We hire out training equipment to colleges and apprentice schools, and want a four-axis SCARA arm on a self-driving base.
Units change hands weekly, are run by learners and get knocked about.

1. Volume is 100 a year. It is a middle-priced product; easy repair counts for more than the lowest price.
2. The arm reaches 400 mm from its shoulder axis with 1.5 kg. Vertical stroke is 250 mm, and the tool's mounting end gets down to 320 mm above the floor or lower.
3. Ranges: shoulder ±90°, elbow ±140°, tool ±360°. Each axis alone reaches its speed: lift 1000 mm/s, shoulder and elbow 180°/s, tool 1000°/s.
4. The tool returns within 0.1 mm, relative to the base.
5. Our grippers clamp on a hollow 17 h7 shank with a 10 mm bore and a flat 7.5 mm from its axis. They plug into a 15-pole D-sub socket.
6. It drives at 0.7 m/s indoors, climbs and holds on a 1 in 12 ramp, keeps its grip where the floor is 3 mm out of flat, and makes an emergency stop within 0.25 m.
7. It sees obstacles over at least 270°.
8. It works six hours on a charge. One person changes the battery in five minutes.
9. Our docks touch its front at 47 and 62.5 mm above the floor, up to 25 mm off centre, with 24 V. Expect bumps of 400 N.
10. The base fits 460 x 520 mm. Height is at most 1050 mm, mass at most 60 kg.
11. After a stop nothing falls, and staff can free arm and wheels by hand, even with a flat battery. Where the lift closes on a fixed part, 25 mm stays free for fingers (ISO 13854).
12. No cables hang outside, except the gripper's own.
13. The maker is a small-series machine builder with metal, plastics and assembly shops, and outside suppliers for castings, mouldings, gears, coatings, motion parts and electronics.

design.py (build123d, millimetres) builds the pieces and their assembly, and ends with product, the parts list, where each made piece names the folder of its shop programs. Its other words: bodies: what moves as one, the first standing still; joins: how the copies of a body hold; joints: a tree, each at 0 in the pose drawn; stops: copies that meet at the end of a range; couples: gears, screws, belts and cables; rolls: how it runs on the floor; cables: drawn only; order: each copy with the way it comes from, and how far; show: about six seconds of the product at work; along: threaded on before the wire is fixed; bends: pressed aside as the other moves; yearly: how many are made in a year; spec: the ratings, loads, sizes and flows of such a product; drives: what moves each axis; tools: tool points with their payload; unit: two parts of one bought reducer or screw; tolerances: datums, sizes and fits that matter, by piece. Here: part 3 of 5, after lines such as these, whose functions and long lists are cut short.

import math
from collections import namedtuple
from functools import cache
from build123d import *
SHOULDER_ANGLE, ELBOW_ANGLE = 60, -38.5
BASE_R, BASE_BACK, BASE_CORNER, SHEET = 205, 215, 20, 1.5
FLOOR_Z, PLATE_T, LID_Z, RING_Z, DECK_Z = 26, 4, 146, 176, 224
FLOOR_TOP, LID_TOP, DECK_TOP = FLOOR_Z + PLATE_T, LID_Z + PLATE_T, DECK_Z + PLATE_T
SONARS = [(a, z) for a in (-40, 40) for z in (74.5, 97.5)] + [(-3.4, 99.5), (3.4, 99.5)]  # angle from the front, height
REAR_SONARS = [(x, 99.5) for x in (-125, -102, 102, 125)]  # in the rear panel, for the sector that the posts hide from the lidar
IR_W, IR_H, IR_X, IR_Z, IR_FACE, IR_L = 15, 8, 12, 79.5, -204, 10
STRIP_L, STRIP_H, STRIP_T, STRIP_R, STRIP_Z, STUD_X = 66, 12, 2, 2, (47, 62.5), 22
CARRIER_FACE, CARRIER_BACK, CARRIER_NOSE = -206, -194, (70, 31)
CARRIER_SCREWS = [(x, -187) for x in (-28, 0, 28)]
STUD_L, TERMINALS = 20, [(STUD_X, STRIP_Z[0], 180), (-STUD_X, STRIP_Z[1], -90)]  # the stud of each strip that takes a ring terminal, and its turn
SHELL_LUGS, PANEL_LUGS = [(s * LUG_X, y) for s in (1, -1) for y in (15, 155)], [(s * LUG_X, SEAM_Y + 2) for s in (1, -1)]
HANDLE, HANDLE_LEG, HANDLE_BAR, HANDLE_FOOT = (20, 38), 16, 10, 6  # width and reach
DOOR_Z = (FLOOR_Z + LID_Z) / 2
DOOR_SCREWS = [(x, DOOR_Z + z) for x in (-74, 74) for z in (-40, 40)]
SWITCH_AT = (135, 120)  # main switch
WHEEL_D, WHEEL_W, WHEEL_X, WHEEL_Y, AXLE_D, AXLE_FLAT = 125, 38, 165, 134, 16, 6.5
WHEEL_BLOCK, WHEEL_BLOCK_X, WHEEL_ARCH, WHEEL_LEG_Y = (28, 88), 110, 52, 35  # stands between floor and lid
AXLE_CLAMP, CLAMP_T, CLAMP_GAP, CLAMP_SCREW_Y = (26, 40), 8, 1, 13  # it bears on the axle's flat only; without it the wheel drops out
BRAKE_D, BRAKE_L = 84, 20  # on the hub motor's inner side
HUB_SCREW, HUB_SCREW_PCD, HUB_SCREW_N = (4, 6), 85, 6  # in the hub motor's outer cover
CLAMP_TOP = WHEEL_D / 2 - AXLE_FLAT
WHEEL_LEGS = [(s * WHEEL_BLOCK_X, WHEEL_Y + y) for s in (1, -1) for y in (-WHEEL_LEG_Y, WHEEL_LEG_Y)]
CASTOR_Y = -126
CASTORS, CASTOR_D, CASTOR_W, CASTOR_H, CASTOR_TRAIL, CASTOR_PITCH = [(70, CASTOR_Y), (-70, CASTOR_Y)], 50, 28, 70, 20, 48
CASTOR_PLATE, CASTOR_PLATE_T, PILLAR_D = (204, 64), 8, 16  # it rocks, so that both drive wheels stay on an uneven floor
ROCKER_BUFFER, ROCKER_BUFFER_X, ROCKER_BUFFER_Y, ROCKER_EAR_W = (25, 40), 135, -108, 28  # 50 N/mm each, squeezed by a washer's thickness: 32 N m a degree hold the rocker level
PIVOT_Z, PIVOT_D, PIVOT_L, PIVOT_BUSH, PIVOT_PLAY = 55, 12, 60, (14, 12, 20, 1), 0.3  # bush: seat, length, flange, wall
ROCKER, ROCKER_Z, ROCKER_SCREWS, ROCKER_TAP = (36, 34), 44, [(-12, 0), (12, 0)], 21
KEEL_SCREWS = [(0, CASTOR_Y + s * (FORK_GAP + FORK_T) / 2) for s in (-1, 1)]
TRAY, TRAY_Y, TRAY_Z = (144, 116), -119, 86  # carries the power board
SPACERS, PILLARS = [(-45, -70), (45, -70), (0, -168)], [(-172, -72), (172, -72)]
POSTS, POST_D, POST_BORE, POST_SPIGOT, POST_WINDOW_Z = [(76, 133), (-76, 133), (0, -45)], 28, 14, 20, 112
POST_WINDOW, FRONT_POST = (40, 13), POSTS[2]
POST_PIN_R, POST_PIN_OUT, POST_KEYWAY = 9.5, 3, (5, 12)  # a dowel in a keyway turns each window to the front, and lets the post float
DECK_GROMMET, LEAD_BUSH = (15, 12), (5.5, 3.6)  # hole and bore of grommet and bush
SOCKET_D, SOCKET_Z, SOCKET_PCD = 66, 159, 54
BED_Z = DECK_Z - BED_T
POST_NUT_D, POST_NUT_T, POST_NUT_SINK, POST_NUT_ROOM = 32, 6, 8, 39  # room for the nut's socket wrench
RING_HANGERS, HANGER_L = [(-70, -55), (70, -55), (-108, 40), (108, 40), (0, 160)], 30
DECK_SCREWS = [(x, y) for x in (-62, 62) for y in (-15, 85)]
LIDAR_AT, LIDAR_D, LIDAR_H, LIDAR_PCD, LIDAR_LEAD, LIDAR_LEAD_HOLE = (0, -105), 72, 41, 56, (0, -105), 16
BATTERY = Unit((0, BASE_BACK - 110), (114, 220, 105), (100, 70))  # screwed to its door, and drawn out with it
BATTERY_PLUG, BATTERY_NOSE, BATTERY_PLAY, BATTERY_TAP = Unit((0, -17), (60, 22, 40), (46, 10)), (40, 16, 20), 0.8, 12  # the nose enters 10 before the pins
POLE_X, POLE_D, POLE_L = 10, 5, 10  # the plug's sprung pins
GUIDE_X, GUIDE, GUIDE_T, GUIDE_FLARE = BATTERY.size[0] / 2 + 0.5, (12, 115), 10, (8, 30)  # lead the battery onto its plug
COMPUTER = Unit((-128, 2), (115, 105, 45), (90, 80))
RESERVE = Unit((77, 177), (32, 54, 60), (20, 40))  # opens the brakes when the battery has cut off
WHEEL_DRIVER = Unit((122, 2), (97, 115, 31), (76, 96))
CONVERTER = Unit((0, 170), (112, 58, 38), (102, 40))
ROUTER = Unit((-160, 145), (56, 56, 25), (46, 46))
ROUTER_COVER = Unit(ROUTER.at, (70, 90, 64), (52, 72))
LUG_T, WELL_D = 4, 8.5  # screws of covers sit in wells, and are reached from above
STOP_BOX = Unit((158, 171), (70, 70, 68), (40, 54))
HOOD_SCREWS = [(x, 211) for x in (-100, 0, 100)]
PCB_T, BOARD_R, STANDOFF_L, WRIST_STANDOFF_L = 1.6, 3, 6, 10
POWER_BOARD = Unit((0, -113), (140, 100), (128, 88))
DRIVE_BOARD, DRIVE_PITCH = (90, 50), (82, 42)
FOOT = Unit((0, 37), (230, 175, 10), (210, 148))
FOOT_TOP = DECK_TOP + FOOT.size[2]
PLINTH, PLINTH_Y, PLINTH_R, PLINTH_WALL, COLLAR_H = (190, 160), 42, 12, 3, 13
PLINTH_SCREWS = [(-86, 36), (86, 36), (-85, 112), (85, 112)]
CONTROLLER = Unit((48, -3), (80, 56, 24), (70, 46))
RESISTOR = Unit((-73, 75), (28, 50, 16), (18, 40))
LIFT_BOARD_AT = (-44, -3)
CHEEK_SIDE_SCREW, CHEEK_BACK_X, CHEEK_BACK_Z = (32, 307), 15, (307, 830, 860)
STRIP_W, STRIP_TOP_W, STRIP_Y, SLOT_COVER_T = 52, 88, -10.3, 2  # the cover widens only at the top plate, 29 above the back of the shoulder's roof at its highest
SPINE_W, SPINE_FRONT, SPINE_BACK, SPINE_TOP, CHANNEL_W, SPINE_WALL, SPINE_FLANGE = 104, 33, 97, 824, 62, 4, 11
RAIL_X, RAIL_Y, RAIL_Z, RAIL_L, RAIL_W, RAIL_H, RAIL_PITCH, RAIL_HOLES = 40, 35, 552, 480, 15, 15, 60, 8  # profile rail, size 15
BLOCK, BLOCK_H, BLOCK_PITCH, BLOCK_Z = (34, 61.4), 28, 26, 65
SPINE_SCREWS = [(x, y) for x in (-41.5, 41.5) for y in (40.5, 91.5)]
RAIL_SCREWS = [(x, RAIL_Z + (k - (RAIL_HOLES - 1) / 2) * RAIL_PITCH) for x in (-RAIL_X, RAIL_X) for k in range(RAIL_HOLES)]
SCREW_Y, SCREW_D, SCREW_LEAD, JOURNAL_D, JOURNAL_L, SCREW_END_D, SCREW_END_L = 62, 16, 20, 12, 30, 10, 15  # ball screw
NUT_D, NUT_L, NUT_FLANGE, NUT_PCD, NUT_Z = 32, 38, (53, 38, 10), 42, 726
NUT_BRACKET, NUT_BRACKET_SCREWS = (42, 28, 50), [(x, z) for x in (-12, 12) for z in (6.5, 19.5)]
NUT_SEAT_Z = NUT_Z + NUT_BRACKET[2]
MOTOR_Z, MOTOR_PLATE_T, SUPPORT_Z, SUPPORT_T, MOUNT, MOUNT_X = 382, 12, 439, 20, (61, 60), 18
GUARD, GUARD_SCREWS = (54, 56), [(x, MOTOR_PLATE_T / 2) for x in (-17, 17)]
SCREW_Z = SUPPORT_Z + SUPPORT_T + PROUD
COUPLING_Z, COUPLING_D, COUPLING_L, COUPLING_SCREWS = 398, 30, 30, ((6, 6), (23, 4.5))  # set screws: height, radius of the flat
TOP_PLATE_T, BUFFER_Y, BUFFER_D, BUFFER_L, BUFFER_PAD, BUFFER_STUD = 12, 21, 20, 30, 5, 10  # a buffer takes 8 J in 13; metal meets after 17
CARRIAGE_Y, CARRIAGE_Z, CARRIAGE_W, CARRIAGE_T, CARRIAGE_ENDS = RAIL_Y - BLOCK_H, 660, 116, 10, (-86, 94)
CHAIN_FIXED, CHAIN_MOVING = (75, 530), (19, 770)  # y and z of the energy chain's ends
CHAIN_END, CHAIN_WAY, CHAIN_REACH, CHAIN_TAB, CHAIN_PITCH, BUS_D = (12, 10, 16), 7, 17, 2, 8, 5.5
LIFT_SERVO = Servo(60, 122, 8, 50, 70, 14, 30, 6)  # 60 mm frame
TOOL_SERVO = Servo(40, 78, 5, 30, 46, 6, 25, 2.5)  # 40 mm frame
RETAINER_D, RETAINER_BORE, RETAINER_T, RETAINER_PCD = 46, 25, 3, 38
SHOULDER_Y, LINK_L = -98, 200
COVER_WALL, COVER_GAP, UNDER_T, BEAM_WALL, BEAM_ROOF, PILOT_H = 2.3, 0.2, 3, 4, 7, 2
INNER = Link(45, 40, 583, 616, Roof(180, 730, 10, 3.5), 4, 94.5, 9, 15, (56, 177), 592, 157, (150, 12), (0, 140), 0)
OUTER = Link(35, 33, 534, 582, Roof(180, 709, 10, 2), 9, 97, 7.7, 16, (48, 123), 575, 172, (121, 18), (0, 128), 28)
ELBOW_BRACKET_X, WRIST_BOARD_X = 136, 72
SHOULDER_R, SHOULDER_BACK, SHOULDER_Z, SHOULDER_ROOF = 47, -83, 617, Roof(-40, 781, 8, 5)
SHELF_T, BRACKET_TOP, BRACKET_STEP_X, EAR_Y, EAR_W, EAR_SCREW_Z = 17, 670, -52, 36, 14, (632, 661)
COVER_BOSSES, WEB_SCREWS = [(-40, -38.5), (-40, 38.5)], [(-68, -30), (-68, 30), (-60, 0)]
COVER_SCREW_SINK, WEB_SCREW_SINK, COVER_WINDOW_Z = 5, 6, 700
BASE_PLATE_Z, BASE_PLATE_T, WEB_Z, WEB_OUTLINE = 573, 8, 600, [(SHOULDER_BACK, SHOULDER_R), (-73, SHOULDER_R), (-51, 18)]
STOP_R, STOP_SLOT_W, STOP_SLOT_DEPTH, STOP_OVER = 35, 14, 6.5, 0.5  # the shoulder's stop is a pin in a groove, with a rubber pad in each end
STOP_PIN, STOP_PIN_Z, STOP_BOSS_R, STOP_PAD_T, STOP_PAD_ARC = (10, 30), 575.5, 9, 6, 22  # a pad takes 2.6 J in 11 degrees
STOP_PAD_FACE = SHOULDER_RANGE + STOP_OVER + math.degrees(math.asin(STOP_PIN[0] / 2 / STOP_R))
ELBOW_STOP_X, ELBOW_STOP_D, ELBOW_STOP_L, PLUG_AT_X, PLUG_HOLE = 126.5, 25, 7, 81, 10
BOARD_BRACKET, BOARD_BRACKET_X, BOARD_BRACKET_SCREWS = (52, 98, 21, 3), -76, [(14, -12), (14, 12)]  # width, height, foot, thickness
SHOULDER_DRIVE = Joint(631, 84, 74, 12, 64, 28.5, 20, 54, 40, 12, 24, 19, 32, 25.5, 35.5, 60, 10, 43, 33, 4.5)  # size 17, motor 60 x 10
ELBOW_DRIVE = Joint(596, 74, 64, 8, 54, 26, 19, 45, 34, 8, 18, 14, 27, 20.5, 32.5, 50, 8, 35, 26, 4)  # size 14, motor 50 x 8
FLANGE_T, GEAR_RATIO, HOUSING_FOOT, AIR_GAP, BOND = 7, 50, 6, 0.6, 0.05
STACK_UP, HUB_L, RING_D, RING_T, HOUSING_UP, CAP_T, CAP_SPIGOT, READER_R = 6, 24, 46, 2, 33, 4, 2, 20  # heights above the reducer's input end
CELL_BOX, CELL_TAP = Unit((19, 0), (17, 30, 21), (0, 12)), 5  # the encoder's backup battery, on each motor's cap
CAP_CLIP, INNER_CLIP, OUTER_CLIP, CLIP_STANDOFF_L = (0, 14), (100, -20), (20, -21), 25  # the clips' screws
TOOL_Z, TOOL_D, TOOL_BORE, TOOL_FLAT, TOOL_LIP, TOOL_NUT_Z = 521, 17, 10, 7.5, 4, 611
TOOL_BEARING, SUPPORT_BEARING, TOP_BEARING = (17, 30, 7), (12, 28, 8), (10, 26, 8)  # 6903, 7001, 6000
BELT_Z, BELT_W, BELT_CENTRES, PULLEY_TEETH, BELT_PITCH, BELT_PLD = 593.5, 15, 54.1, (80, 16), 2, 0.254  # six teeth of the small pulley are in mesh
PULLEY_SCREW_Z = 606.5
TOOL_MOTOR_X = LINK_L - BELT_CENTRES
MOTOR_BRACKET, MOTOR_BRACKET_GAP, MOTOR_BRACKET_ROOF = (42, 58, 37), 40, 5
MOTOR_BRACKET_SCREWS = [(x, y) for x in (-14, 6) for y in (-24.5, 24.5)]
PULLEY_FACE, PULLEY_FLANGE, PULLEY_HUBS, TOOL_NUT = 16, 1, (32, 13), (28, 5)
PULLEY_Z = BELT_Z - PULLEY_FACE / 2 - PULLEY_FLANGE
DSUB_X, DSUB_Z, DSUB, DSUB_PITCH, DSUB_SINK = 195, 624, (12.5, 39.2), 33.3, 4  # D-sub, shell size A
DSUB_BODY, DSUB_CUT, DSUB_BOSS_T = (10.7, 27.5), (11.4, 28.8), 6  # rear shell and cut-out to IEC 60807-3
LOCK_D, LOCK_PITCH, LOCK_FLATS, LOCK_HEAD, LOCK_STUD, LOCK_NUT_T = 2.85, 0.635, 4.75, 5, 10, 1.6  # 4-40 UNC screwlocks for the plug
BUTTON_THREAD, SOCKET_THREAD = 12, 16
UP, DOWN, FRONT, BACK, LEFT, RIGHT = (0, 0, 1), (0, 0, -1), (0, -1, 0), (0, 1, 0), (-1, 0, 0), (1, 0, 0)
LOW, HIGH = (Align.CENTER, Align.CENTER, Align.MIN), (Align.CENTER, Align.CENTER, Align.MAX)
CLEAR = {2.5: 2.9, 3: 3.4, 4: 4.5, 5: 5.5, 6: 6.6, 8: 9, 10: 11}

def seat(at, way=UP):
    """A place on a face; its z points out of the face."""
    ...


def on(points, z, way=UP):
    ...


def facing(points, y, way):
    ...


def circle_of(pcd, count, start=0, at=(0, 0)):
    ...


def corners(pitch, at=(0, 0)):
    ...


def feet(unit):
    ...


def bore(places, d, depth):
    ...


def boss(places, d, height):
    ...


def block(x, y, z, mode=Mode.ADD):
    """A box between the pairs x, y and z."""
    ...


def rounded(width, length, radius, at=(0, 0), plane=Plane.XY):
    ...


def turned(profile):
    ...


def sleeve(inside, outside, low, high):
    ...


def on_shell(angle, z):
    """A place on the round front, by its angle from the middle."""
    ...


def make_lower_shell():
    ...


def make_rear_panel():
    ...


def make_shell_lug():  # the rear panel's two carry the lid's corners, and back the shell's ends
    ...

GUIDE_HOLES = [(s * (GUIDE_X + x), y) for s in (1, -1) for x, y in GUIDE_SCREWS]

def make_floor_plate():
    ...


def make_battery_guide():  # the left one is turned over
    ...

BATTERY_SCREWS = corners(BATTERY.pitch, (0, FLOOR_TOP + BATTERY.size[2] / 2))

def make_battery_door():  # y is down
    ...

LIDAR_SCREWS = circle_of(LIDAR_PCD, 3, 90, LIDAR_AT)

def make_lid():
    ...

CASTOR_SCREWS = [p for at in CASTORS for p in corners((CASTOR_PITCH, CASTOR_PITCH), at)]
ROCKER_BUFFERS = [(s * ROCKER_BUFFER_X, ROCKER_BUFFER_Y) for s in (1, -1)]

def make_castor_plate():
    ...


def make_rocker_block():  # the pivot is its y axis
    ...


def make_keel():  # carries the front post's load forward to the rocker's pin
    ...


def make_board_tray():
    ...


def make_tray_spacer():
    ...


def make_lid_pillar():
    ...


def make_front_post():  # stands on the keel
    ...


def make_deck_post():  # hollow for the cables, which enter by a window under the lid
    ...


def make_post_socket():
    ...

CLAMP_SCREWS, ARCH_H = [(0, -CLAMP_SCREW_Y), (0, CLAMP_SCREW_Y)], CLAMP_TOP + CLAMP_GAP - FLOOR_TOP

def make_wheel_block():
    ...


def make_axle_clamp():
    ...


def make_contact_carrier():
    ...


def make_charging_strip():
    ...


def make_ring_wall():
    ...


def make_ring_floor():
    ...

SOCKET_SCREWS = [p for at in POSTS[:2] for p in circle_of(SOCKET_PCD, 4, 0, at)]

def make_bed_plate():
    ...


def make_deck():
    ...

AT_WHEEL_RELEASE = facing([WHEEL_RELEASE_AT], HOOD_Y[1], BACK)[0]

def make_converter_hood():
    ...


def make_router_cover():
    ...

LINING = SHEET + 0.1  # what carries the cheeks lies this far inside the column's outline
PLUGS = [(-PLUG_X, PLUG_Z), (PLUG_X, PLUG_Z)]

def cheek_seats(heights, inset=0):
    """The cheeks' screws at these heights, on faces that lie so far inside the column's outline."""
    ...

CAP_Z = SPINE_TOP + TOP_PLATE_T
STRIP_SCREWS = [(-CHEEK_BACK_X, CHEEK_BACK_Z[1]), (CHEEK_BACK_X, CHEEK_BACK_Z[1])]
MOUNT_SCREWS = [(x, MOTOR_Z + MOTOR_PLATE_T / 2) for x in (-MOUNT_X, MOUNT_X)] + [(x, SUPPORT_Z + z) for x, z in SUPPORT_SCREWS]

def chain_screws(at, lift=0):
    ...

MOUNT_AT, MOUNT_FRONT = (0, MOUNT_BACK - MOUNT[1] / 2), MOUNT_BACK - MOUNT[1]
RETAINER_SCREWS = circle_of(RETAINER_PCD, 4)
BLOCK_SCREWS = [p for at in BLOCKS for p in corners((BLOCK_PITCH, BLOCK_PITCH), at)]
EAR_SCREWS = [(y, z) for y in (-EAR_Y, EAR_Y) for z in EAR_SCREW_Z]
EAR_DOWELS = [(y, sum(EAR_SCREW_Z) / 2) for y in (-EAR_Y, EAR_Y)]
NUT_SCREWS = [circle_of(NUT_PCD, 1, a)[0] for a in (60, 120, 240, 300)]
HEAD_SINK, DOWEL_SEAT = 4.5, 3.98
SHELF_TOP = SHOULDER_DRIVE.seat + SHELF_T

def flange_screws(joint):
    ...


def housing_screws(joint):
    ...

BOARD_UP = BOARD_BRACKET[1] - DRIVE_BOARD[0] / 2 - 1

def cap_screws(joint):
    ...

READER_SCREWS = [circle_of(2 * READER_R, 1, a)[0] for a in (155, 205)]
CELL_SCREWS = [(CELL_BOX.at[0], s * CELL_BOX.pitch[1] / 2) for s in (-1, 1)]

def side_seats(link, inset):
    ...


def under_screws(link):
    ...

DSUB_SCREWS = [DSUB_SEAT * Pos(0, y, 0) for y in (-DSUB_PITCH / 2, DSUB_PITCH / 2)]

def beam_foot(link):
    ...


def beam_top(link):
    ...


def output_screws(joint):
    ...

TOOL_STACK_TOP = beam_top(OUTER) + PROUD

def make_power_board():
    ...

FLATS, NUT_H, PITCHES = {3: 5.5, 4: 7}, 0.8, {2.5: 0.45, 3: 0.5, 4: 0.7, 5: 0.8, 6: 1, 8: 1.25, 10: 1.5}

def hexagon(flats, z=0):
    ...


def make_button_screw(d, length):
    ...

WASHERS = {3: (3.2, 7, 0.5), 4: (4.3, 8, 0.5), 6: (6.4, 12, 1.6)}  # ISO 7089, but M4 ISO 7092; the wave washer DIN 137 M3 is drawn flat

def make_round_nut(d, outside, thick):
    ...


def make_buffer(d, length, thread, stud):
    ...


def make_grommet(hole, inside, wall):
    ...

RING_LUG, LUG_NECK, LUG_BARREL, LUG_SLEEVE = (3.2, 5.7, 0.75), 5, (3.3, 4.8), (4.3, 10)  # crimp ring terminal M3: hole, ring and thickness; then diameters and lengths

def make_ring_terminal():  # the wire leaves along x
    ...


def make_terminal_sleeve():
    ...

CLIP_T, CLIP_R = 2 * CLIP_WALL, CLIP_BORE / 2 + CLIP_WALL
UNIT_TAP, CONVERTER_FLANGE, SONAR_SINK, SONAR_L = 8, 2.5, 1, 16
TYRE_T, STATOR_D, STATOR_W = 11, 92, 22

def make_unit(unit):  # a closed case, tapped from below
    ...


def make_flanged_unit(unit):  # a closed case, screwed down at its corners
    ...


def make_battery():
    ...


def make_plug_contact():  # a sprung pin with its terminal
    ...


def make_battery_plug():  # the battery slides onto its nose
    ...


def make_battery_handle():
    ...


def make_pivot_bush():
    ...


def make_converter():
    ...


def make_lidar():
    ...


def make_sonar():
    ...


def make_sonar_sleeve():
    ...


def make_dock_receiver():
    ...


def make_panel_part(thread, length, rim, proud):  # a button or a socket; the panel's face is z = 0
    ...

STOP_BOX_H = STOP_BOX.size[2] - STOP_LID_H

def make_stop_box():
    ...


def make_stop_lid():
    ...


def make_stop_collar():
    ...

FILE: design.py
def make_hub_motor_stator():  # with its brake; z is outward along the axle, from the wheel's middle
    end, shoulder = [WHEEL_BLOCK_X + s * WHEEL_BLOCK[0] / 2 - WHEEL_X for s in (-1, 1)]
    brake = -WHEEL_W / 2 - 1
    with BuildPart() as stator:
        add(turned([(0, end), (AXLE_D / 2 - 0.02, end, 1), (AXLE_D / 2 - 0.02, shoulder), (10, shoulder), (10, brake - BRAKE_L), (BRAKE_D / 2, brake - BRAKE_L, 1), (BRAKE_D / 2, brake), (10, brake),
                    (10, -STATOR_W / 2), (STATOR_D / 2, -STATOR_W / 2), (STATOR_D / 2, STATOR_W / 2), (10, STATOR_W / 2), (10, STATOR_W / 2 + 5), (0, STATOR_W / 2 + 5)]))
        block((-AXLE_D, AXLE_D), (-AXLE_D, -AXLE_FLAT), (end, shoulder - 0.5), Mode.SUBTRACT)
    return stator.part


HUB_SCREWS = on(circle_of(HUB_SCREW_PCD, HUB_SCREW_N, 90), WHEEL_W / 2)


def make_hub_motor_rotor():
    rim, side, room = WHEEL_D / 2 - TYRE_T, WHEEL_W / 2, STATOR_W / 2 + 0.1
    with BuildPart() as rotor:
        add(turned([(10.03, -side), (rim, -side), (rim, side), (0, side), (0, room + 5), (10.03, room + 5), (10.03, room), (STATOR_D / 2 + 0.5, room), (STATOR_D / 2 + 0.5, -room), (10.03, -room)]))
        bore(HUB_SCREWS, HUB_SCREW[0], HUB_SCREW[1] + 1)
    return rotor.part


def make_hub_motor_tyre():
    with BuildPart() as tyre:
        add(sleeve(WHEEL_D - 2 * TYRE_T, WHEEL_D, -WHEEL_W / 2, WHEEL_W / 2))
        fillet(tyre.edges().filter_by(GeomType.CIRCLE).group_by(SortBy.RADIUS)[-1], 5)
    return tyre.part


CASTOR_SHEET, CASTOR_AXLE = 2.5, CASTOR_D / 2 - CASTOR_H


def make_castor_top():  # the mounting face is z = 0
    with BuildPart() as plate:
        extrude(rounded(60, 60, 5), -CASTOR_SHEET)
        add(turned([(0, -14), (12, -14), (12, -11.1), (6, -11.1), (6, -5.9), (18, -5.9), (18, -CASTOR_SHEET), (0, -CASTOR_SHEET)]))
        bore(on(corners((CASTOR_PITCH, CASTOR_PITCH)), 0), CLEAR[6], CASTOR_SHEET)
    return plate.part


def make_castor_fork():
    inside = CASTOR_W / 2 + 0.5
    with BuildPart() as fork:
        with BuildSketch(Plane.YZ) as leg:
            Polygon((-16, -6), (-16, -14), (CASTOR_TRAIL - 7, CASTOR_AXLE - 8), (CASTOR_TRAIL + 9, CASTOR_AXLE - 8), (CASTOR_TRAIL + 9, CASTOR_AXLE + 6), (16, -14), (16, -6), align=None)
            fillet(leg.vertices().group_by(Axis.Y)[0], 6)
        extrude(amount=inside + CASTOR_SHEET, both=True)
        block((-inside, inside), (-CASTOR_D, CASTOR_D), (-CASTOR_H, -11), Mode.SUBTRACT)
        with Locations((0, CASTOR_TRAIL, CASTOR_AXLE)):
            Cylinder(4, 2 * inside + 2 * CASTOR_SHEET + 4, rotation=(0, 90, 0))
        bore(on([(0, 0)], -6), 12.1, 5)
    return fork.part


def make_castor_wheel():
    with BuildPart() as wheel:
        add(sleeve(8.1, CASTOR_D, -CASTOR_W / 2, CASTOR_W / 2))
        fillet(wheel.edges().filter_by(GeomType.CIRCLE).group_by(SortBy.RADIUS)[-1], 4)
    return wheel.part


# ---- Bought drive parts. Balls, rollers, splines, brake and seals inside them are left out
RAIL_SINK, BLOCK_GAP, BLOCK_TAP = 5.3, 4.3, 5
BLOCK_TAPS = on(corners((BLOCK_PITCH, BLOCK_PITCH)), BLOCK_H)
LOCK_NUT_Z, LOCK_NUT_L = SCREW_Z - 2 * SUPPORT_BEARING[2], 10


def rail_section(play):
    half = [(RAIL_W / 2, 0), (RAIL_W / 2, 5), (RAIL_W / 2 - 2, 7), (RAIL_W / 2 - 2, 9.5), (RAIL_W / 2, 11.5), (RAIL_W / 2, RAIL_H + play)]
    with BuildSketch(Plane.XZ) as outline:
        Polygon(*[(x + play, z) for x, z in half], *[(-x - play, z) for x, z in half[::-1]], align=None)
    return outline.sketch


def make_rail():
    holes = on([(0, z - RAIL_Z) for _, z in RAIL_SCREWS[:RAIL_HOLES]], RAIL_H)
    with BuildPart() as rail:
        extrude(rail_section(0), RAIL_L / 2, both=True)
        bore(holes, CLEAR[4], RAIL_H)
        bore(holes, 7.5, RAIL_SINK)
    return rail.part


@cache
def make_rail_block():
    with BuildPart() as slide:
        block((-BLOCK[0] / 2, BLOCK[0] / 2), (-19.7, 19.7), (BLOCK_GAP, BLOCK_H))
        block((0.5 - BLOCK[0] / 2, BLOCK[0] / 2 - 0.5), (-BLOCK[1] / 2, BLOCK[1] / 2), (BLOCK_GAP, BLOCK_H - 1))
        extrude(rail_section(0.04), BLOCK[1], both=True, mode=Mode.SUBTRACT)
        bore(BLOCK_TAPS, 4, BLOCK_TAP + 1)
    return slide.part


THREAD_L = SPINE_TOP - SCREW_Z


def make_ball_screw():
    end, groove = -JOURNAL_L - SCREW_END_L, THREAD_L + TOP_BEARING[2]
    with BuildPart() as shaft:
        add(turned([(0, end), (SCREW_END_D / 2, end, 0.5), (SCREW_END_D / 2, -JOURNAL_L), (JOURNAL_D / 2, -JOURNAL_L, 0.5), (JOURNAL_D / 2, 0), (SCREW_D / 2, 0), (SCREW_D / 2, THREAD_L, 0.5),
                    (TOP_BEARING[0] / 2, THREAD_L), (TOP_BEARING[0] / 2, groove + 3, 0.5), (0, groove + 3)]))
        add(sleeve(9.6, SCREW_D, groove, groove + 1.1), mode=Mode.SUBTRACT)
        block((-SCREW_D, SCREW_D), (-SCREW_D, -COUPLING_SCREWS[1][1]), (end, -JOURNAL_L - 2), Mode.SUBTRACT)
    return shaft.part


def make_ball_nut():
    d, flats, thick = NUT_FLANGE
    with BuildPart() as nut:
        Cylinder(d / 2, thick, align=HIGH)
        block((-flats / 2, flats / 2), (-d, d), (-thick, 0), Mode.INTERSECT)
        Cylinder(NUT_D / 2, NUT_L - thick, align=LOW)
        bore(on([(0, 0)], NUT_L - thick), SCREW_D, NUT_L)
        bore(on(NUT_SCREWS, 0), CLEAR[4], thick)
    return nut.part


def make_screw_lock_nut():
    with BuildPart() as nut:
        add(make_round_nut(JOURNAL_D, 22, LOCK_NUT_L - 4.5))
        add(sleeve(JOURNAL_D, 17, 1, LOCK_NUT_L))
    return nut.part


COUPLING_TAPS = [seat((0, -COUPLING_D / 2, z), FRONT) for z, _ in COUPLING_SCREWS]


def make_coupling():
    with BuildPart() as coupling:
        add(turned([(LIFT_SERVO.shaft / 2, 0), (COUPLING_D / 2, 0, 0.5), (COUPLING_D / 2, COUPLING_L, 0.5), (SCREW_END_D / 2, COUPLING_L), (SCREW_END_D / 2, COUPLING_L / 2), (LIFT_SERVO.shaft / 2, COUPLING_L / 2)]))
        for z in (12, 16.5):
            add(sleeve(COUPLING_D - 8, COUPLING_D, z, z + 1.5), mode=Mode.SUBTRACT)
        bore(COUPLING_TAPS, 4, COUPLING_D / 2)
    return coupling.part


def bearing_parting(size):
    return size[0] + 0.32 * (size[1] - size[0])


def make_inner_ring(size):
    return sleeve(size[0], bearing_parting(size), 0, size[2])


def make_outer_ring(size):
    return sleeve(bearing_parting(size) + 0.4, size[1], 0, size[2])


def servo_core(servo, play):
    """The rotor and its shaft. The flange is z = 0."""
    r, core, back = servo.shaft / 2 + play, servo.frame * 0.27 + 10 * play, -servo.length * 0.55
    return turned([(0, back - 8 - play), (r, back - 8 - play), (r, back - play), (core, back - play), (core, play - 14), (r, play - 14), (r, servo.shaft_l, 0.5), (0, servo.shaft_l)])


def make_servo_case(servo):
    with BuildPart() as case:
        extrude(rounded(servo.frame, servo.frame, 2), -servo.length)
        with Locations((0, 0, -servo.flange)), PolarLocations(servo.pcd / 2 + 6, 4, 45):
            Box(20, servo.frame, servo.length, align=HIGH, mode=Mode.SUBTRACT)
        Cylinder(servo.pilot / 2 - 0.01, 3, align=LOW)
        bore(on(circle_of(servo.pcd, 4, 45), 0), CLEAR[4], servo.flange)
        add(servo_core(servo, 0.04), mode=Mode.SUBTRACT)
    return case.part


def make_servo_rotor(servo):
    with BuildPart() as rotor:
        add(servo_core(servo, 0))
        block((-servo.shaft, servo.shaft), (-servo.shaft, -servo.flat), (5, servo.shaft_l), Mode.SUBTRACT)
    return rotor.part


OUTPUT_T, OUTPUT_TAP, INPUT_TAP = 11, 6, 5


def make_reducer_housing(joint):
    body, low, shaft, output = joint.body_d / 2 - 0.01, 3 - joint.out_z, joint.in_d / 2 + 0.04, joint.out_d / 2 + 0.03
    with BuildPart() as housing:
        add(turned([(output, low), (body, low, 0.3), (body, -FLANGE_T), (joint.flange_d / 2, -FLANGE_T, 0.3), (joint.flange_d / 2, 0, 0.3), (body, 0), (body, joint.body_l, 0.5), (shaft, joint.body_l),
                    (shaft, 12.1), (body - 9, 12.1), (body - 9, 3.9), (shaft, 3.9), (shaft, OUTPUT_T + 0.1 - joint.out_z), (output + 2, OUTPUT_T + 0.1 - joint.out_z), (output + 2, low + 3.9), (output, low + 3.9)]))
        bore(on(flange_screws(joint), 0), 3.5, FLANGE_T)
    return housing.part


def output_taps(joint):
    return on(output_screws(joint), -joint.out_z, DOWN)

def make_reducer_output(joint):
    r, hole, face = joint.out_d / 2 - 0.01, joint.shaft_d / 2 + 0.04, -joint.out_z
    with BuildPart() as output:
        add(turned([(hole, face), (r, face, 0.3), (r, face + 7), (r + 2, face + 7), (r + 2, face + OUTPUT_T), (hole, face + OUTPUT_T)]))
        bore(output_taps(joint), 3, OUTPUT_TAP)
    return output.part


def input_taps(joint):
    return on(circle_of(joint.in_pcd, 6), joint.in_l)


def make_reducer_input(joint):  # the hollow shaft with its wave generator
    r, tip, step, wave = joint.in_d / 2 - 0.01, -joint.out_z - 1, OUTPUT_T + 0.5 - joint.out_z, joint.body_d / 2 - 9.5
    with BuildPart() as shaft:
        add(turned([(joint.bore / 2, tip), (joint.shaft_d / 2, tip), (joint.shaft_d / 2, step), (r, step), (r, 4), (wave, 4), (wave, 12), (r, 12), (r, joint.in_l, 0.3), (joint.bore / 2, joint.in_l)]))
        bore(input_taps(joint), 3, INPUT_TAP)
    return shaft.part


def slot_places(joint):
    return circle_of((joint.stator_d + joint.gap_d) / 2 - 1.5, 18)


def make_stator_stack(joint):
    with BuildPart() as stack:
        add(sleeve(joint.gap_d, joint.stator_d, 0, joint.stack))
        bore(on(slot_places(joint), joint.stack), 4.5, joint.stack)
    return stack.part


def make_stator_windings(joint):
    with BuildPart() as windings:
        boss(on(slot_places(joint), 0), 4.5, joint.stack)
        for z in (-joint.winding, joint.stack):
            add(sleeve(joint.gap_d + 1, joint.stator_d - 3.2, z, z + joint.winding))
    return windings.part


def make_magnet_rotor(joint):
    return sleeve(joint.rotor_bore, joint.gap_d - 2 * AIR_GAP, -2, joint.stack + 2)


def make_encoder_ring(joint):
    with BuildPart() as ring:
        add(sleeve(joint.bore, RING_D, 0, RING_T))
        bore(on(circle_of(joint.in_pcd, 6), RING_T), 3.2, RING_T)
    return ring.part


READER_T = HOUSING_UP - CAP_SPIGOT - HUB_L - RING_T - 0.5
READER_TAPS = on(READER_SCREWS, 0)


def make_encoder_reader():
    with BuildPart() as reader:
        with BuildSketch():
            SlotArc(CenterArc((0, 0), READER_R, 155, 50, mode=Mode.PRIVATE), 6)
        extrude(amount=-READER_T)
        bore(READER_TAPS, 3, READER_T)
    return reader.part


CELL_TAPS = on([(0, y) for _, y in CELL_SCREWS], 0, DOWN)


def make_encoder_battery():  # a closed box in the encoder's lead; its lid is on top
    with BuildPart() as case:
        extrude(rounded(*CELL_BOX.size[:2], 2), CELL_BOX.size[2])
        chamfer(case.edges().group_by(Axis.Z)[-1], 0.5)
        bore(CELL_TAPS, 3, CELL_TAP)
    return case.part


PITCH_R = [teeth * BELT_PITCH / (2 * math.pi) for teeth in PULLEY_TEETH]
BELT_LEAN = math.asin((PITCH_R[0] - PITCH_R[1]) / BELT_CENTRES)
BELT_TEETH, BELT_BACK, BELT_TOOTH, PULLEY_L = 106, 0.376, 0.75, TOOL_NUT_Z - PULLEY_Z


def pulley_tap(k):
    return seat((0, PULLEY_HUBS[k] / 2, PULLEY_SCREW_Z - PULLEY_Z), BACK)


def make_pulley(k, shaft):  # the small one has flanges
    tip, hub, top = PITCH_R[k] - BELT_PLD, PULLEY_HUBS[k] / 2, PULLEY_FACE + PULLEY_FLANGE
    with BuildPart() as pulley:
        add(turned([(shaft / 2, 0), (hub, 0), (hub, PULLEY_FLANGE), (tip, PULLEY_FLANGE), (tip, top), (hub, top), (hub, PULLEY_L, 0.3), (shaft / 2, PULLEY_L)]))
        for z in (0, top) if k else ():
            add(sleeve(shaft, 2 * round(tip + 1.8), z, z + PULLEY_FLANGE))
        with Locations((0, 0, PULLEY_FLANGE)), PolarLocations(tip, PULLEY_TEETH[k]):
            Box(2 * BELT_TOOTH, 1.1, PULLEY_FACE, align=LOW, mode=Mode.SUBTRACT)
        if tip > RETAINER_D / 2:
            add(sleeve(RETAINER_BORE + 1, RETAINER_D, 0, 2), mode=Mode.SUBTRACT)
        bore([pulley_tap(k)], 3 if k else 4, hub)
    return pulley.part


def belt_plan(grow):
    large, small, s, c = PITCH_R[0] + grow, PITCH_R[1] + grow, math.sin(BELT_LEAN), math.cos(BELT_LEAN)
    with BuildSketch() as plan:
        with BuildLine():
            ThreePointArc((-large * s, -large * c), (large, 0), (-large * s, large * c))
            Line((-large * s, large * c), (-BELT_CENTRES - small * s, small * c))
            ThreePointArc((-BELT_CENTRES - small * s, small * c), (-BELT_CENTRES - small, 0), (-BELT_CENTRES - small * s, -small * c))
            Line((-BELT_CENTRES - small * s, -small * c), (-large * s, -large * c))
        make_face()
    return plan.sketch


def belt_place(s):
    """The place that lies s along the pitch line from the middle of the large wrap; its x points outward."""
    wrap, run = (math.pi / 2 + BELT_LEAN) * PITCH_R[0], BELT_CENTRES * math.cos(BELT_LEAN)
    if s < wrap + run:
        return Rot(0, 0, math.degrees(min(s, wrap) / PITCH_R[0])) * Pos(PITCH_R[0], max(s - wrap, 0))
    return Pos(-BELT_CENTRES, 0) * Rot(0, 0, 90 + math.degrees(BELT_LEAN + (s - wrap - run) / PITCH_R[1])) * Pos(PITCH_R[1], 0)


def make_timing_belt():
    with BuildPart() as belt:
        with BuildSketch():
            add(belt_plan(BELT_BACK))
            add(belt_plan(-BELT_PLD), mode=Mode.SUBTRACT)
            half = [belt_place(k * BELT_PITCH) * Pos(-BELT_PLD, 0) for k in range(BELT_TEETH // 2 + 1)]
            with Locations(*[p.position for p in half], *[(p.position.X, -p.position.Y) for p in half[1:-1]]):
                Circle(0.5)
        extrude(amount=BELT_W / 2, both=True)
    return belt.part


DSUB_FLANGE = 0.8


def make_tool_socket():
    with BuildPart() as socket:
        extrude(rounded(*DSUB, 1), DSUB_FLANGE)
        extrude(rounded(*DSUB_BODY, 2), -DSUB_BOSS_T - 1)
        with BuildSketch() as shell:
            Trapezoid(25.4, 7.9, 80, rotation=90)
            fillet(shell.vertices(), 2)
        extrude(amount=6)
        bore(on([(1.4, 2.77 * (k - 3.5)) for k in range(8)] + [(-1.4, 2.77 * (k - 3)) for k in range(7)], 6), 1.2, 4)
        bore(on([(0, -DSUB_PITCH / 2), (0, DSUB_PITCH / 2)], DSUB_FLANGE), 3.1, DSUB_FLANGE)
    return socket.part


def make_screwlock():
    with BuildPart() as lock:
        extrude(hexagon(LOCK_FLATS), LOCK_HEAD)
        Cylinder(LOCK_D / 2, LOCK_STUD, align=HIGH)
        bore(on([(0, 0)], LOCK_HEAD), LOCK_D, LOCK_HEAD - 1)
    return lock.part


def make_screwlock_nut():
    with BuildPart() as nut:
        extrude(hexagon(LOCK_FLATS), LOCK_NUT_T)
        bore(on([(0, 0)], LOCK_NUT_T), LOCK_D, LOCK_NUT_T)
    return nut.part


# ---- Where things stand
AT_SHOULDER = Pos(0, SHOULDER_Y, 0) * Rot(0, 0, -90)
AT_INNER = AT_SHOULDER * Rot(0, 0, SHOULDER_ANGLE)
AT_OUTER = AT_INNER * Pos(LINK_L, 0, 0) * Rot(0, 0, ELBOW_ANGLE)
AT_TOOL, AT_SCREW = AT_OUTER * Pos(LINK_L, 0, 0), Pos(0, SCREW_Y, 0)
AT_SHOULDER_DRIVE, AT_ELBOW_DRIVE = AT_SHOULDER * Pos(0, 0, SHOULDER_DRIVE.seat), AT_INNER * Pos(LINK_L, 0, ELBOW_DRIVE.seat)
AT_SHOULDER_INPUT, AT_ELBOW_INPUT = AT_SHOULDER_DRIVE * Pos(0, 0, SHOULDER_DRIVE.in_l), AT_ELBOW_DRIVE * Pos(0, 0, ELBOW_DRIVE.in_l)
AT_CAPS = [place * Pos(0, 0, HOUSING_UP + CAP_T) for place in (AT_SHOULDER_INPUT, AT_ELBOW_INPUT)]
AT_CLIP_STANDOFF = AT_OUTER * seat((*OUTER_CLIP, beam_top(OUTER) - BEAM_ROOF), DOWN)
AT_CLIPS = [*[place * Pos(*CAP_CLIP) for place in AT_CAPS], AT_INNER * seat((*INNER_CLIP, beam_top(INNER) - BEAM_ROOF), DOWN) * Rot(0, 0, 180), AT_CLIP_STANDOFF * Pos(0, 0, CLIP_STANDOFF_L) * Rot(0, 0, 180)]
AT_TOOL_MOTOR = AT_OUTER * Pos(TOOL_MOTOR_X, 0, beam_top(OUTER) + MOTOR_BRACKET[2]) * Rot(180, 0, 0)
AT_PULLEYS = [AT_TOOL * Pos(x, 0, PULLEY_Z) for x in (0, -BELT_CENTRES)]
AT_WHEEL_BLOCKS = [Pos(s * WHEEL_BLOCK_X, WHEEL_Y, FLOOR_TOP) * Rot(0, 0, 90 - 90 * s) for s in (1, -1)]
AT_WHEELS = [place * seat((WHEEL_X - WHEEL_BLOCK_X, 0, WHEEL_D / 2 - FLOOR_TOP), RIGHT) for place in AT_WHEEL_BLOCKS]
AT_CLAMPS = [place * Pos(0, 0, CLAMP_TOP - CLAMP_T - FLOOR_TOP) for place in AT_WHEEL_BLOCKS]
AT_PIVOT = Pos(0, CASTOR_Y, PIVOT_Z)
AT_PIVOT_BUSHES = [AT_PIVOT * seat((0, s * ROCKER[1] / 2, 0), (0, s, 0)) for s in (-1, 1)]
AT_GUIDES = [Pos(GUIDE_X, 0, FLOOR_TOP), Pos(-GUIDE_X, 0, FLOOR_TOP + GUIDE_T) * Rot(0, 180, 0)]
AT_STOP_PADS = [AT_SHOULDER * Pos(0, 0, BASE_PLATE_Z + BASE_PLATE_T - STOP_SLOT_DEPTH + z) * Rot(0, 0, 180 + s * STOP_PAD_FACE) * Rot(90 - 90 * s, 0, 0) for s, z in ((1, 0), (-1, STOP_PAD_T))]
AT_STOP_LID = Pos(*STOP_BOX.at, DECK_TOP + STOP_BOX_H)
AT_SWITCH = facing([SWITCH_AT], BASE_BACK, BACK)[0]
AT_SONARS = [on_shell(*at) for at in SONARS] + facing(REAR_SONARS, BASE_BACK, BACK)
AT_PLUGS = facing(PLUGS, PLINTH_Y + PLINTH[1] / 2, BACK)
AT_STRIPS = facing([(0, z) for z in STRIP_Z], CARRIER_FACE + STRIP_T - 0.5, FRONT)
STRIP_NUT_Y = CARRIER_BACK + WASHERS[3][2]  # a ring terminal lies between this nut and a second one, so that no plastic is in its clamp
AT_TERMINALS = [seat((x, STRIP_NUT_Y + NUT_H * 3, z), BACK) * Rot(0, 0, turn) for x, z, turn in TERMINALS]
AT_BRACKETS = [AT_SHOULDER * Pos(BOARD_BRACKET_X, 0, BRACKET_TOP), AT_INNER * Pos(ELBOW_BRACKET_X, 0, beam_top(INNER)) * Rot(0, 0, 180)]
CASTOR_TOP = CASTOR_H + CASTOR_PLATE_T
POWER_SEAT = Pos(*POWER_BOARD.at, TRAY_Z + PLATE_T)
BOARD_SEATS = [Pos(*LIFT_BOARD_AT, FOOT_TOP),
               AT_BRACKETS[0] * Location(Plane((BOARD_BRACKET[3], 0, BOARD_UP), x_dir=UP, z_dir=RIGHT)),
               AT_BRACKETS[1] * Location(Plane((0, 0, BOARD_UP), x_dir=UP, z_dir=LEFT)),
               AT_OUTER * Location(Plane((WRIST_BOARD_X, 0, beam_top(OUTER) - BEAM_ROOF), x_dir=LEFT, z_dir=DOWN))]
ON_STANDOFFS = Pos(0, 0, STANDOFF_L)
PANEL_NUT_T, SWITCH_L, SOCKET_INSIDE, SOCKET_PROUD = 3, 20, 14, 10


def within(frame, places):
    return [frame * place for place in places]


def behind(place, wall):
    """The place on the far side of a wall."""
    return place * Pos(0, 0, -wall) * Rot(180, 0, 0)


Fixing = namedtuple("Fixing", "piece body places")


def board_fixings(name, body, place, pitch, height=STANDOFF_L):
    return {f"{name} standoffs": Fixing(f"Standoff M3x{height}", body, within(place, on(corners(pitch), 0))),
            f"{name} board": Fixing("Button screw M3x6", body, within(place, on(corners(pitch), height + PCB_T)))}


def drive_fixings(name, joint, place, angle, fixed, moving):
    cap = joint.in_l + HOUSING_UP + CAP_T
    return {f"{name} flange": Fixing("Cap screw M3x12", fixed, within(place, on(flange_screws(joint), -FLANGE_T, DOWN))),
            f"{name} housing": Fixing("Cap screw M3x12", fixed, within(place, on(housing_screws(joint), SHELF_T + HOUSING_FOOT))),
            f"{name} rotor": Fixing("Cap screw M3x30", f"{name} rotor", within(place, on(circle_of(joint.in_pcd, 6), joint.in_l + HUB_L + RING_T))),
            f"{name} reader": Fixing("Cap screw M3x10", fixed, within(place, on(READER_SCREWS, cap))),
            f"{name} battery": Fixing("Cap screw M3x10", fixed, within(place, on(CELL_SCREWS, cap - CAP_T - CAP_SPIGOT, DOWN))),
            f"{name} clip": Fixing("Button screw M3x6", fixed, within(place, on([CAP_CLIP], cap + CLIP_T))),
            f"{name} cap": Fixing("Cap screw M3x10", fixed, within(place, on(cap_screws(joint), cap))),
            f"{name} output": Fixing("Cap screw M3x10", moving, within(place * Rot(0, 0, angle), on(output_screws(joint), PILOT_H - BEAM_ROOF - joint.out_z, DOWN)))}


def link_fixings(name, link, place):
    return {f"{name} sleeve": Fixing("Button screw M2.5x6", name, within(place, side_seats(link, 1)[:2])),
            f"{name} cover": Fixing("Button screw M2.5x6", name, within(place, side_seats(link, 1)[2:])),
            f"{name} plate": Fixing("Countersunk screw M3x8", name, within(place, on(under_screws(link), link.foot, DOWN)))}


def under_floor(points):
    return on(points, FLOOR_Z, DOWN)


STUDS = [(x, z) for z in STRIP_Z for x in (-STUD_X, STUD_X)]
CARRIAGE_FRONT = CARRIAGE_Y - CARRIAGE_T
MOTOR_BRACKET_SEATS = within(AT_OUTER, on([(TOOL_MOTOR_X + x, y) for x, y in MOTOR_BRACKET_SCREWS], beam_top(OUTER) + MOTOR_BRACKET[2]))
FIXINGS = {
    "door nuts": Fixing("Clinch nut M4", "frame", facing(DOOR_SCREWS, BASE_BACK - SHEET, FRONT)),
    "door": Fixing("Button screw M4x6", "frame", facing(DOOR_SCREWS, BASE_BACK + SHEET, BACK)),
    "strip studs": Fixing("Clinch stud M3x20", "frame", facing(STUDS, CARRIER_FACE - 0.5, BACK)),
    "strip washers": Fixing("Washer M3", "frame", facing(STUDS, CARRIER_BACK, BACK)),
    "strips": Fixing("Nut M3", "frame", facing(STUDS, STRIP_NUT_Y, BACK)),
    "terminal washers": Fixing("Wave washer M3", "frame", [place * Pos(0, 0, RING_LUG[2]) for place in AT_TERMINALS]),
    "terminals": Fixing("Nut M3", "frame", [place * Pos(0, 0, RING_LUG[2] + WASHERS[3][2]) for place in AT_TERMINALS]),
    "carrier inserts": Fixing("Insert M4", "frame", on(CARRIER_SCREWS, FLOOR_TOP, DOWN)),
    "carrier": Fixing("Button screw M4x10", "frame", under_floor(CARRIER_SCREWS)),
    "spacers": Fixing("Button screw M6x16", "frame", under_floor(SPACERS + PILLARS)),
    "tray": Fixing("Button screw M6x16", "frame", on(SPACERS, TRAY_Z + PLATE_T)),
    "rocker block": Fixing("Countersunk screw M6x25", "rocker", on([(x, CASTOR_Y + y) for x, y in ROCKER_SCREWS], CASTOR_TOP)),
    "castors": Fixing("Button screw M6x10", "rocker", on(CASTOR_SCREWS, CASTOR_H - CASTOR_SHEET, DOWN)),
    "buffer washers": Fixing("Washer M6", "rocker", on(ROCKER_BUFFERS, CASTOR_H, DOWN)),
    "pivot": Fixing("Dowel 12x60", "frame", [AT_PIVOT * seat((0, -PIVOT_L / 2, 0), BACK)]),
    "keel": Fixing("Button screw M6x16", "frame", under_floor(KEEL_SCREWS)),
    **board_fixings("power", "frame", POWER_SEAT, POWER_BOARD.pitch),
    "post pins": Fixing("Dowel 4x12", "frame", on([(x, y + POST_PIN_R) for x, y in POSTS[:2]], FLOOR_TOP - POST_PIN_OUT)),
    "posts": Fixing("Button screw M10x20", "frame", under_floor(POSTS[:2])),
    "front post": Fixing("Button screw M10x35", "frame", under_floor([FRONT_POST])),
    "wheel blocks": Fixing("Button screw M6x16", "frame", under_floor(WHEEL_LEGS)),
    "axles": Fixing("Cap screw M5x20", "frame", [p for place in AT_CLAMPS for p in within(place, on(CLAMP_SCREWS, 0, DOWN))]),
    "floor units": Fixing("Button screw M4x10", "frame", under_floor(feet(COMPUTER) + feet(WHEEL_DRIVER) + feet(BATTERY_PLUG) + feet(RESERVE) + GUIDE_HOLES)),
    "shell": Fixing("Button screw M4x8", "frame", under_floor(SHELL_LUGS)),
    "battery": Fixing("Button screw M6x10", "frame", facing(BATTERY_SCREWS[::2], BASE_BACK + SHEET, BACK)),
    "handle": Fixing("Button screw M6x16", "frame", facing(BATTERY_SCREWS[1::2], BASE_BACK + SHEET + HANDLE_FOOT, BACK)),
    "lidar": Fixing("Cap screw M3x10", "frame", on(LIDAR_SCREWS, LID_Z, DOWN)),
    "lid": Fixing("Countersunk screw M4x10", "frame", on(WHEEL_LEGS + PILLARS + PANEL_LUGS, LID_TOP)),
    "sockets": Fixing("Countersunk screw M6x25", "frame", on(SOCKET_SCREWS, DECK_Z)),
    "hangers": Fixing("Standoff M4", "frame", on(RING_HANGERS, BED_Z, DOWN)),
    "ring": Fixing("Button screw M4x6", "frame", on(RING_HANGERS, BED_Z - HANGER_L - SHEET, DOWN)),
    "stop box": Fixing("Button screw M4x10", "frame", on(feet(STOP_BOX), DECK_Z, DOWN)),
    "router": Fixing("Button screw M4x8", "frame", on(feet(ROUTER), DECK_TOP + LUG_T)),
    "router cover": Fixing("Button screw M4x8", "frame", on(feet(ROUTER_COVER), DECK_TOP + LUG_T)),
    "converter": Fixing("Button screw M3x6", "frame", on(feet(CONVERTER), DECK_TOP + CONVERTER_FLANGE)),
    "deck": Fixing("Countersunk screw M4x10", "frame", on(DECK_SCREWS, DECK_TOP)),
    "hood": Fixing("Button screw M4x6", "frame", on(HOOD_SCREWS, DECK_TOP + SHEET)),
    "foot": Fixing("Countersunk screw M8x25", "frame", on(feet(FOOT), FOOT_TOP)),
    "spine": Fixing("Countersunk screw M6x25", "frame", on(SPINE_SCREWS, DECK_TOP, DOWN)),
    "plinth": Fixing("Button screw M4x10", "frame", on(PLINTH_SCREWS, FOOT_TOP + LUG_T)),
    "plinth units": Fixing("Button screw M4x10", "frame", on(feet(CONTROLLER) + feet(RESISTOR), FOOT_TOP + LUG_T)),
    **board_fixings("lift", "frame", BOARD_SEATS[0], DRIVE_PITCH),
    "rails": Fixing("Cap screw M4x16", "frame", facing(RAIL_SCREWS, RAIL_Y - RAIL_H + RAIL_SINK, FRONT)),
    "lift motor": Fixing("Cap screw M4x16", "frame", within(AT_SCREW, on(circle_of(LIFT_SERVO.pcd, 4, 45), MOTOR_Z - LIFT_SERVO.flange, DOWN))),
    "motor plate": Fixing("Cap screw M5x12", "frame", facing(MOUNT_SCREWS[:2], SPINE_BACK, BACK)),
    "bearing block": Fixing("Cap screw M5x12", "frame", facing(MOUNT_SCREWS[2:], SPINE_BACK, BACK)),
    "screw retainer": Fixing("Cap screw M3x10", "frame", within(AT_SCREW, on(RETAINER_SCREWS, SCREW_Z + RETAINER_T))),
    "coupling": Fixing("Set screw M4x8", "lift screw", [seat((0, SCREW_Y - flat - 8, COUPLING_Z + z), FRONT) for z, flat in COUPLING_SCREWS]),
    "guard": Fixing("Button screw M3x6", "frame", facing([(x, MOTOR_Z + z) for x, z in GUARD_SCREWS], SCREW_Y + MOUNT_FRONT - SHEET, FRONT)),
    "top plate": Fixing("Cap screw M6x25", "frame", on(SPINE_SCREWS, CAP_Z)),
    "fixed chain end": Fixing("Button screw M3x8", "frame", chain_screws(CHAIN_FIXED, CHAIN_TAB)),
    "slot cover": Fixing("Button screw M3x8", "frame", facing(STRIP_SCREWS, STRIP_Y - SLOT_COVER_T, FRONT)),
    "collar inserts": Fixing("Insert M3", "frame", cheek_seats(CHEEK_BACK_Z[:1], LINING)),
    "cap inserts": Fixing("Insert M3", "frame", cheek_seats(CHEEK_BACK_Z[2:], LINING)),
    "cheeks": Fixing("Button screw M3x6", "frame", cheek_seats(CHEEK_BACK_Z)),
    "ball nut": Fixing("Cap screw M4x16", "carriage", within(AT_SCREW, on(NUT_SCREWS, NUT_SEAT_Z + NUT_FLANGE[2]))),
    "blocks": Fixing("Cap screw M4x10", "carriage", facing([(x, CARRIAGE_Z + z) for x, z in BLOCK_SCREWS], CARRIAGE_FRONT + HEAD_SINK, FRONT)),
    "nut bracket": Fixing("Cap screw M5x20", "carriage", facing([(x, NUT_Z + z) for x, z in NUT_BRACKET_SCREWS], CARRIAGE_FRONT, FRONT)),
    "dowels": Fixing("Dowel 4x12", "carriage", facing(EAR_DOWELS, CARRIAGE_FRONT - 7, BACK)),
    "ears": Fixing("Cap screw M6x20", "carriage", facing(EAR_SCREWS, CARRIAGE_Y, BACK)),
    "moving chain end": Fixing("Button screw M3x6", "carriage", chain_screws(CHAIN_MOVING, CHAIN_TAB)),
    **drive_fixings("shoulder", SHOULDER_DRIVE, AT_SHOULDER_DRIVE, SHOULDER_ANGLE, "carriage", "inner link"),
    "shoulder board bracket": Fixing("Button screw M3x8", "carriage", within(AT_BRACKETS[0], on(BOARD_BRACKET_SCREWS, BOARD_BRACKET[3]))),
    **board_fixings("shoulder", "carriage", BOARD_SEATS[1], DRIVE_PITCH),
    "shoulder inserts": Fixing("Insert M3", "carriage", within(AT_SHOULDER, on(COVER_BOSSES, SHELF_TOP, DOWN))),
    "shoulder cover": Fixing("Cap screw M3x30", "carriage", within(AT_SHOULDER, on(COVER_BOSSES, SHOULDER_Z + COVER_SCREW_SINK, DOWN))),
    "shoulder base": Fixing("Cap screw M5x50", "carriage", within(AT_SHOULDER, on(WEB_SCREWS, BASE_PLATE_Z + WEB_SCREW_SINK, DOWN))),
    **drive_fixings("elbow", ELBOW_DRIVE, AT_ELBOW_DRIVE, ELBOW_ANGLE, "inner link", "outer link"),
    "elbow board bracket": Fixing("Button screw M3x8", "inner link", within(AT_BRACKETS[1], on(BOARD_BRACKET_SCREWS, BOARD_BRACKET[3]))),
    **board_fixings("elbow", "inner link", BOARD_SEATS[2], DRIVE_PITCH),
    **link_fixings("inner link", INNER, AT_INNER),
    "inner link clip": Fixing("Button screw M3x6", "inner link", [AT_CLIPS[2] * Pos(0, 0, CLIP_T)]),
    "shoulder stop": Fixing("Dowel 10x30", "inner link", within(AT_INNER, on([(-STOP_R, 0)], STOP_PIN_Z))),
    "elbow stop": Fixing("Nut M4", "inner link", within(AT_INNER, on([(ELBOW_STOP_X, 0)], beam_foot(INNER)))),
    **board_fixings("wrist", "outer link", BOARD_SEATS[3], DRIVE_PITCH, WRIST_STANDOFF_L),
    "clip standoff": Fixing("Standoff M3x25", "outer link", [AT_CLIP_STANDOFF]),
    "outer link clip": Fixing("Button screw M3x6", "outer link", [AT_CLIPS[3] * Pos(0, 0, CLIP_T)]),
    "tool retainer": Fixing("Cap screw M3x10", "outer link", within(AT_TOOL, on(RETAINER_SCREWS, TOOL_STACK_TOP + RETAINER_T))),
    "tool pulley": Fixing("Set screw M4x8", "tool", [AT_TOOL * seat((0, TOOL_FLAT + 8, PULLEY_SCREW_Z), BACK)]),
    "motor pulley": Fixing("Set screw M3x4", "tool rotor", [AT_TOOL * seat((-BELT_CENTRES, TOOL_SERVO.flat + 4, PULLEY_SCREW_Z), BACK)]),
    "tool motor": Fixing("Cap screw M4x10", "outer link", within(AT_TOOL_MOTOR, on(circle_of(TOOL_SERVO.pcd, 2, -45), -TOOL_SERVO.flange, DOWN))),
    "motor bracket washers": Fixing("Washer M4", "outer link", MOTOR_BRACKET_SEATS),
    "motor bracket": Fixing("Cap screw M4x45", "outer link", [place * Pos(0, 0, WASHERS[4][2]) for place in MOTOR_BRACKET_SEATS]),
    "screwlock nuts": Fixing("Screwlock nut", "outer link", [behind(AT_OUTER * place, DSUB_BOSS_T) for place in DSUB_SCREWS]),
    "tool socket": Fixing("Socket screwlock", "outer link", [AT_OUTER * place * Pos(0, 0, DSUB_FLANGE) for place in DSUB_SCREWS]),
    **link_fixings("outer link", OUTER, AT_OUTER),
}


def fixed_with(piece):
    return [place for fixing in FIXINGS.values() if fixing.piece == piece for place in fixing.places]


if __name__ == "__main__":
    assembly = Compound(children=[
        Pos(0, 0, FLOOR_Z) * make_floor_plate(),  # Floor plate-1
        Pos(0, 0, FLOOR_Z) * make_lower_shell(),  # Lower shell-1
        Pos(0, 0, FLOOR_Z) * make_rear_panel(),  # Rear panel-1
        *[place * make_shell_lug() for place in on(SHELL_LUGS, FLOOR_TOP) + on(PANEL_LUGS, LID_Z - PLATE_T)],  # Shell lug
        seat((0, BASE_BACK, DOOR_Z), BACK) * make_battery_door(),  # Battery door-1
        seat((0, BASE_BACK + SHEET, BATTERY_SCREWS[1][1]), BACK) * make_battery_handle(),  # Battery handle-1
        *[place * make_battery_guide() for place in AT_GUIDES],  # Battery guide
        Pos(0, 0, LID_Z) * make_lid(),  # Lid-1
        Pos(0, 0, CASTOR_H) * make_castor_plate(),  # Castor plate-1
        AT_PIVOT * make_rocker_block(),  # Rocker block-1
        *[place * make_pivot_bush() for place in AT_PIVOT_BUSHES],  # Pivot bush
        *[place * make_buffer(*ROCKER_BUFFER, 6, BUFFER_STUD) for place in on(ROCKER_BUFFERS, CASTOR_H - WASHERS[6][2], DOWN)],  # Rocker buffer

        Pos(0, CASTOR_Y, FLOOR_TOP) * make_keel(),  # Keel-1
        Pos(0, 0, TRAY_Z) * make_board_tray(),  # Board tray-1
        *[place * make_tray_spacer() for place in on(SPACERS, FLOOR_TOP)],  # Tray spacer
        *[place * make_lid_pillar() for place in on(PILLARS, FLOOR_TOP)],  # Lid pillar
        *[place * make_wheel_block() for place in AT_WHEEL_BLOCKS],  # Wheel block
        *[place * make_axle_clamp() for place in AT_CLAMPS],  # Axle clamp
        *[place * make_hub_motor_stator() for place in AT_WHEELS],  # Hub motor stator
        *[place * make_hub_motor_rotor() for place in AT_WHEELS],  # Hub motor rotor
        *[place * make_hub_motor_tyre() for place in AT_WHEELS],  # Hub motor tyre
        *[wheel * place * make_button_screw(*HUB_SCREW) for wheel in AT_WHEELS for place in HUB_SCREWS],  # Hub motor cover screw
        *[place * make_castor_top() for place in on(CASTORS, CASTOR_H)],  # Castor top
        *[place * make_castor_fork() for place in on(CASTORS, CASTOR_H)],  # Castor fork
        *[seat((x, y + CASTOR_TRAIL, CASTOR_D / 2), RIGHT) * make_castor_wheel() for x, y in CASTORS],  # Castor wheel
        Pos(0, 0, FLOOR_TOP) * make_contact_carrier(),  # Contact carrier-1
        *[place * make_charging_strip() for place in AT_STRIPS],  # Charging strip
        *[place * make_ring_terminal() for place in AT_TERMINALS],  # Ring terminal
        *[place * make_terminal_sleeve() for place in AT_TERMINALS],  # Terminal sleeve
        *[seat((x, IR_FACE, IR_Z), FRONT) * make_dock_receiver() for x in (-IR_X, IR_X)],  # Docking receiver
        *[place * make_sonar() for place in AT_SONARS],  # Ultrasonic sensor
        *[place * make_sonar_sleeve() for place in AT_SONARS],  # Sensor sleeve
        Pos(*BATTERY.at, FLOOR_TOP) * make_battery(),  # Battery-1
        Pos(*BATTERY_PLUG.at, FLOOR_TOP) * make_battery_plug(),  # Battery plug-1
        *[Pos(x, BATTERY_PLUG.at[1], FLOOR_TOP) * make_plug_contact() for x in (-POLE_X, POLE_X)],  # Plug contact
        Pos(*COMPUTER.at, FLOOR_TOP) * make_unit(COMPUTER),  # Navigation computer-1
        Pos(*WHEEL_DRIVER.at, FLOOR_TOP) * make_unit(WHEEL_DRIVER),  # Wheel driver-1
        Pos(*RESERVE.at, FLOOR_TOP) * make_unit(RESERVE),  # Reserve battery-1
        POWER_SEAT * ON_STANDOFFS * make_power_board(),  # Power board-1
        AT_SWITCH * make_panel_part(BUTTON_THREAD, SWITCH_L, 14, 2),  # Main switch-1
        Pos(*LIDAR_AT, LID_TOP) * make_lidar(),  # Lidar-1
        *[place * make_deck_post() for place in on(POSTS[:2], FLOOR_TOP)],  # Deck post
        Pos(*FRONT_POST, FLOOR_TOP) * make_front_post(),  # Front post-1
        *[place * make_post_socket() for place in on(POSTS[:2], SOCKET_Z)],  # Post socket
        *[place * make_round_nut(POST_SPIGOT, POST_NUT_D, POST_NUT_T) for place in on(POSTS, DECK_Z - POST_NUT_SINK)],  # Post nut
        Pos(0, 0, RING_Z) * make_ring_wall(),  # Ring wall-1
        Pos(0, 0, BED_Z - HANGER_L - SHEET) * make_ring_floor(),  # Ring floor-1
        Pos(0, 0, BED_Z) * make_bed_plate(),  # Bed plate-1
        Pos(0, 0, DECK_Z) * make_deck(),  # Deck-1
        *[place * make_grommet(*DECK_GROMMET, PLATE_T) for place in on(POSTS[:2], DECK_TOP)],  # Deck grommet
        Pos(*CONVERTER.at, DECK_TOP) * make_converter(),  # Converter-1
        Pos(0, 0, DECK_TOP) * make_converter_hood(),  # Converter hood-1
        AT_WHEEL_RELEASE * make_panel_part(BUTTON_THREAD, SWITCH_L, 14, 2),  # Wheel release button-1
        Pos(*ROUTER.at, DECK_TOP) * make_flanged_unit(ROUTER),  # Router-1
        Pos(*ROUTER.at, DECK_TOP) * make_router_cover(),  # Router cover-1
        Pos(*STOP_BOX.at, DECK_TOP) * make_stop_box(),  # Emergency stop box-1
        AT_STOP_LID * make_stop_lid(),  # Emergency stop lid-1
        AT_STOP_LID * make_stop_collar(),  # Emergency stop collar-1
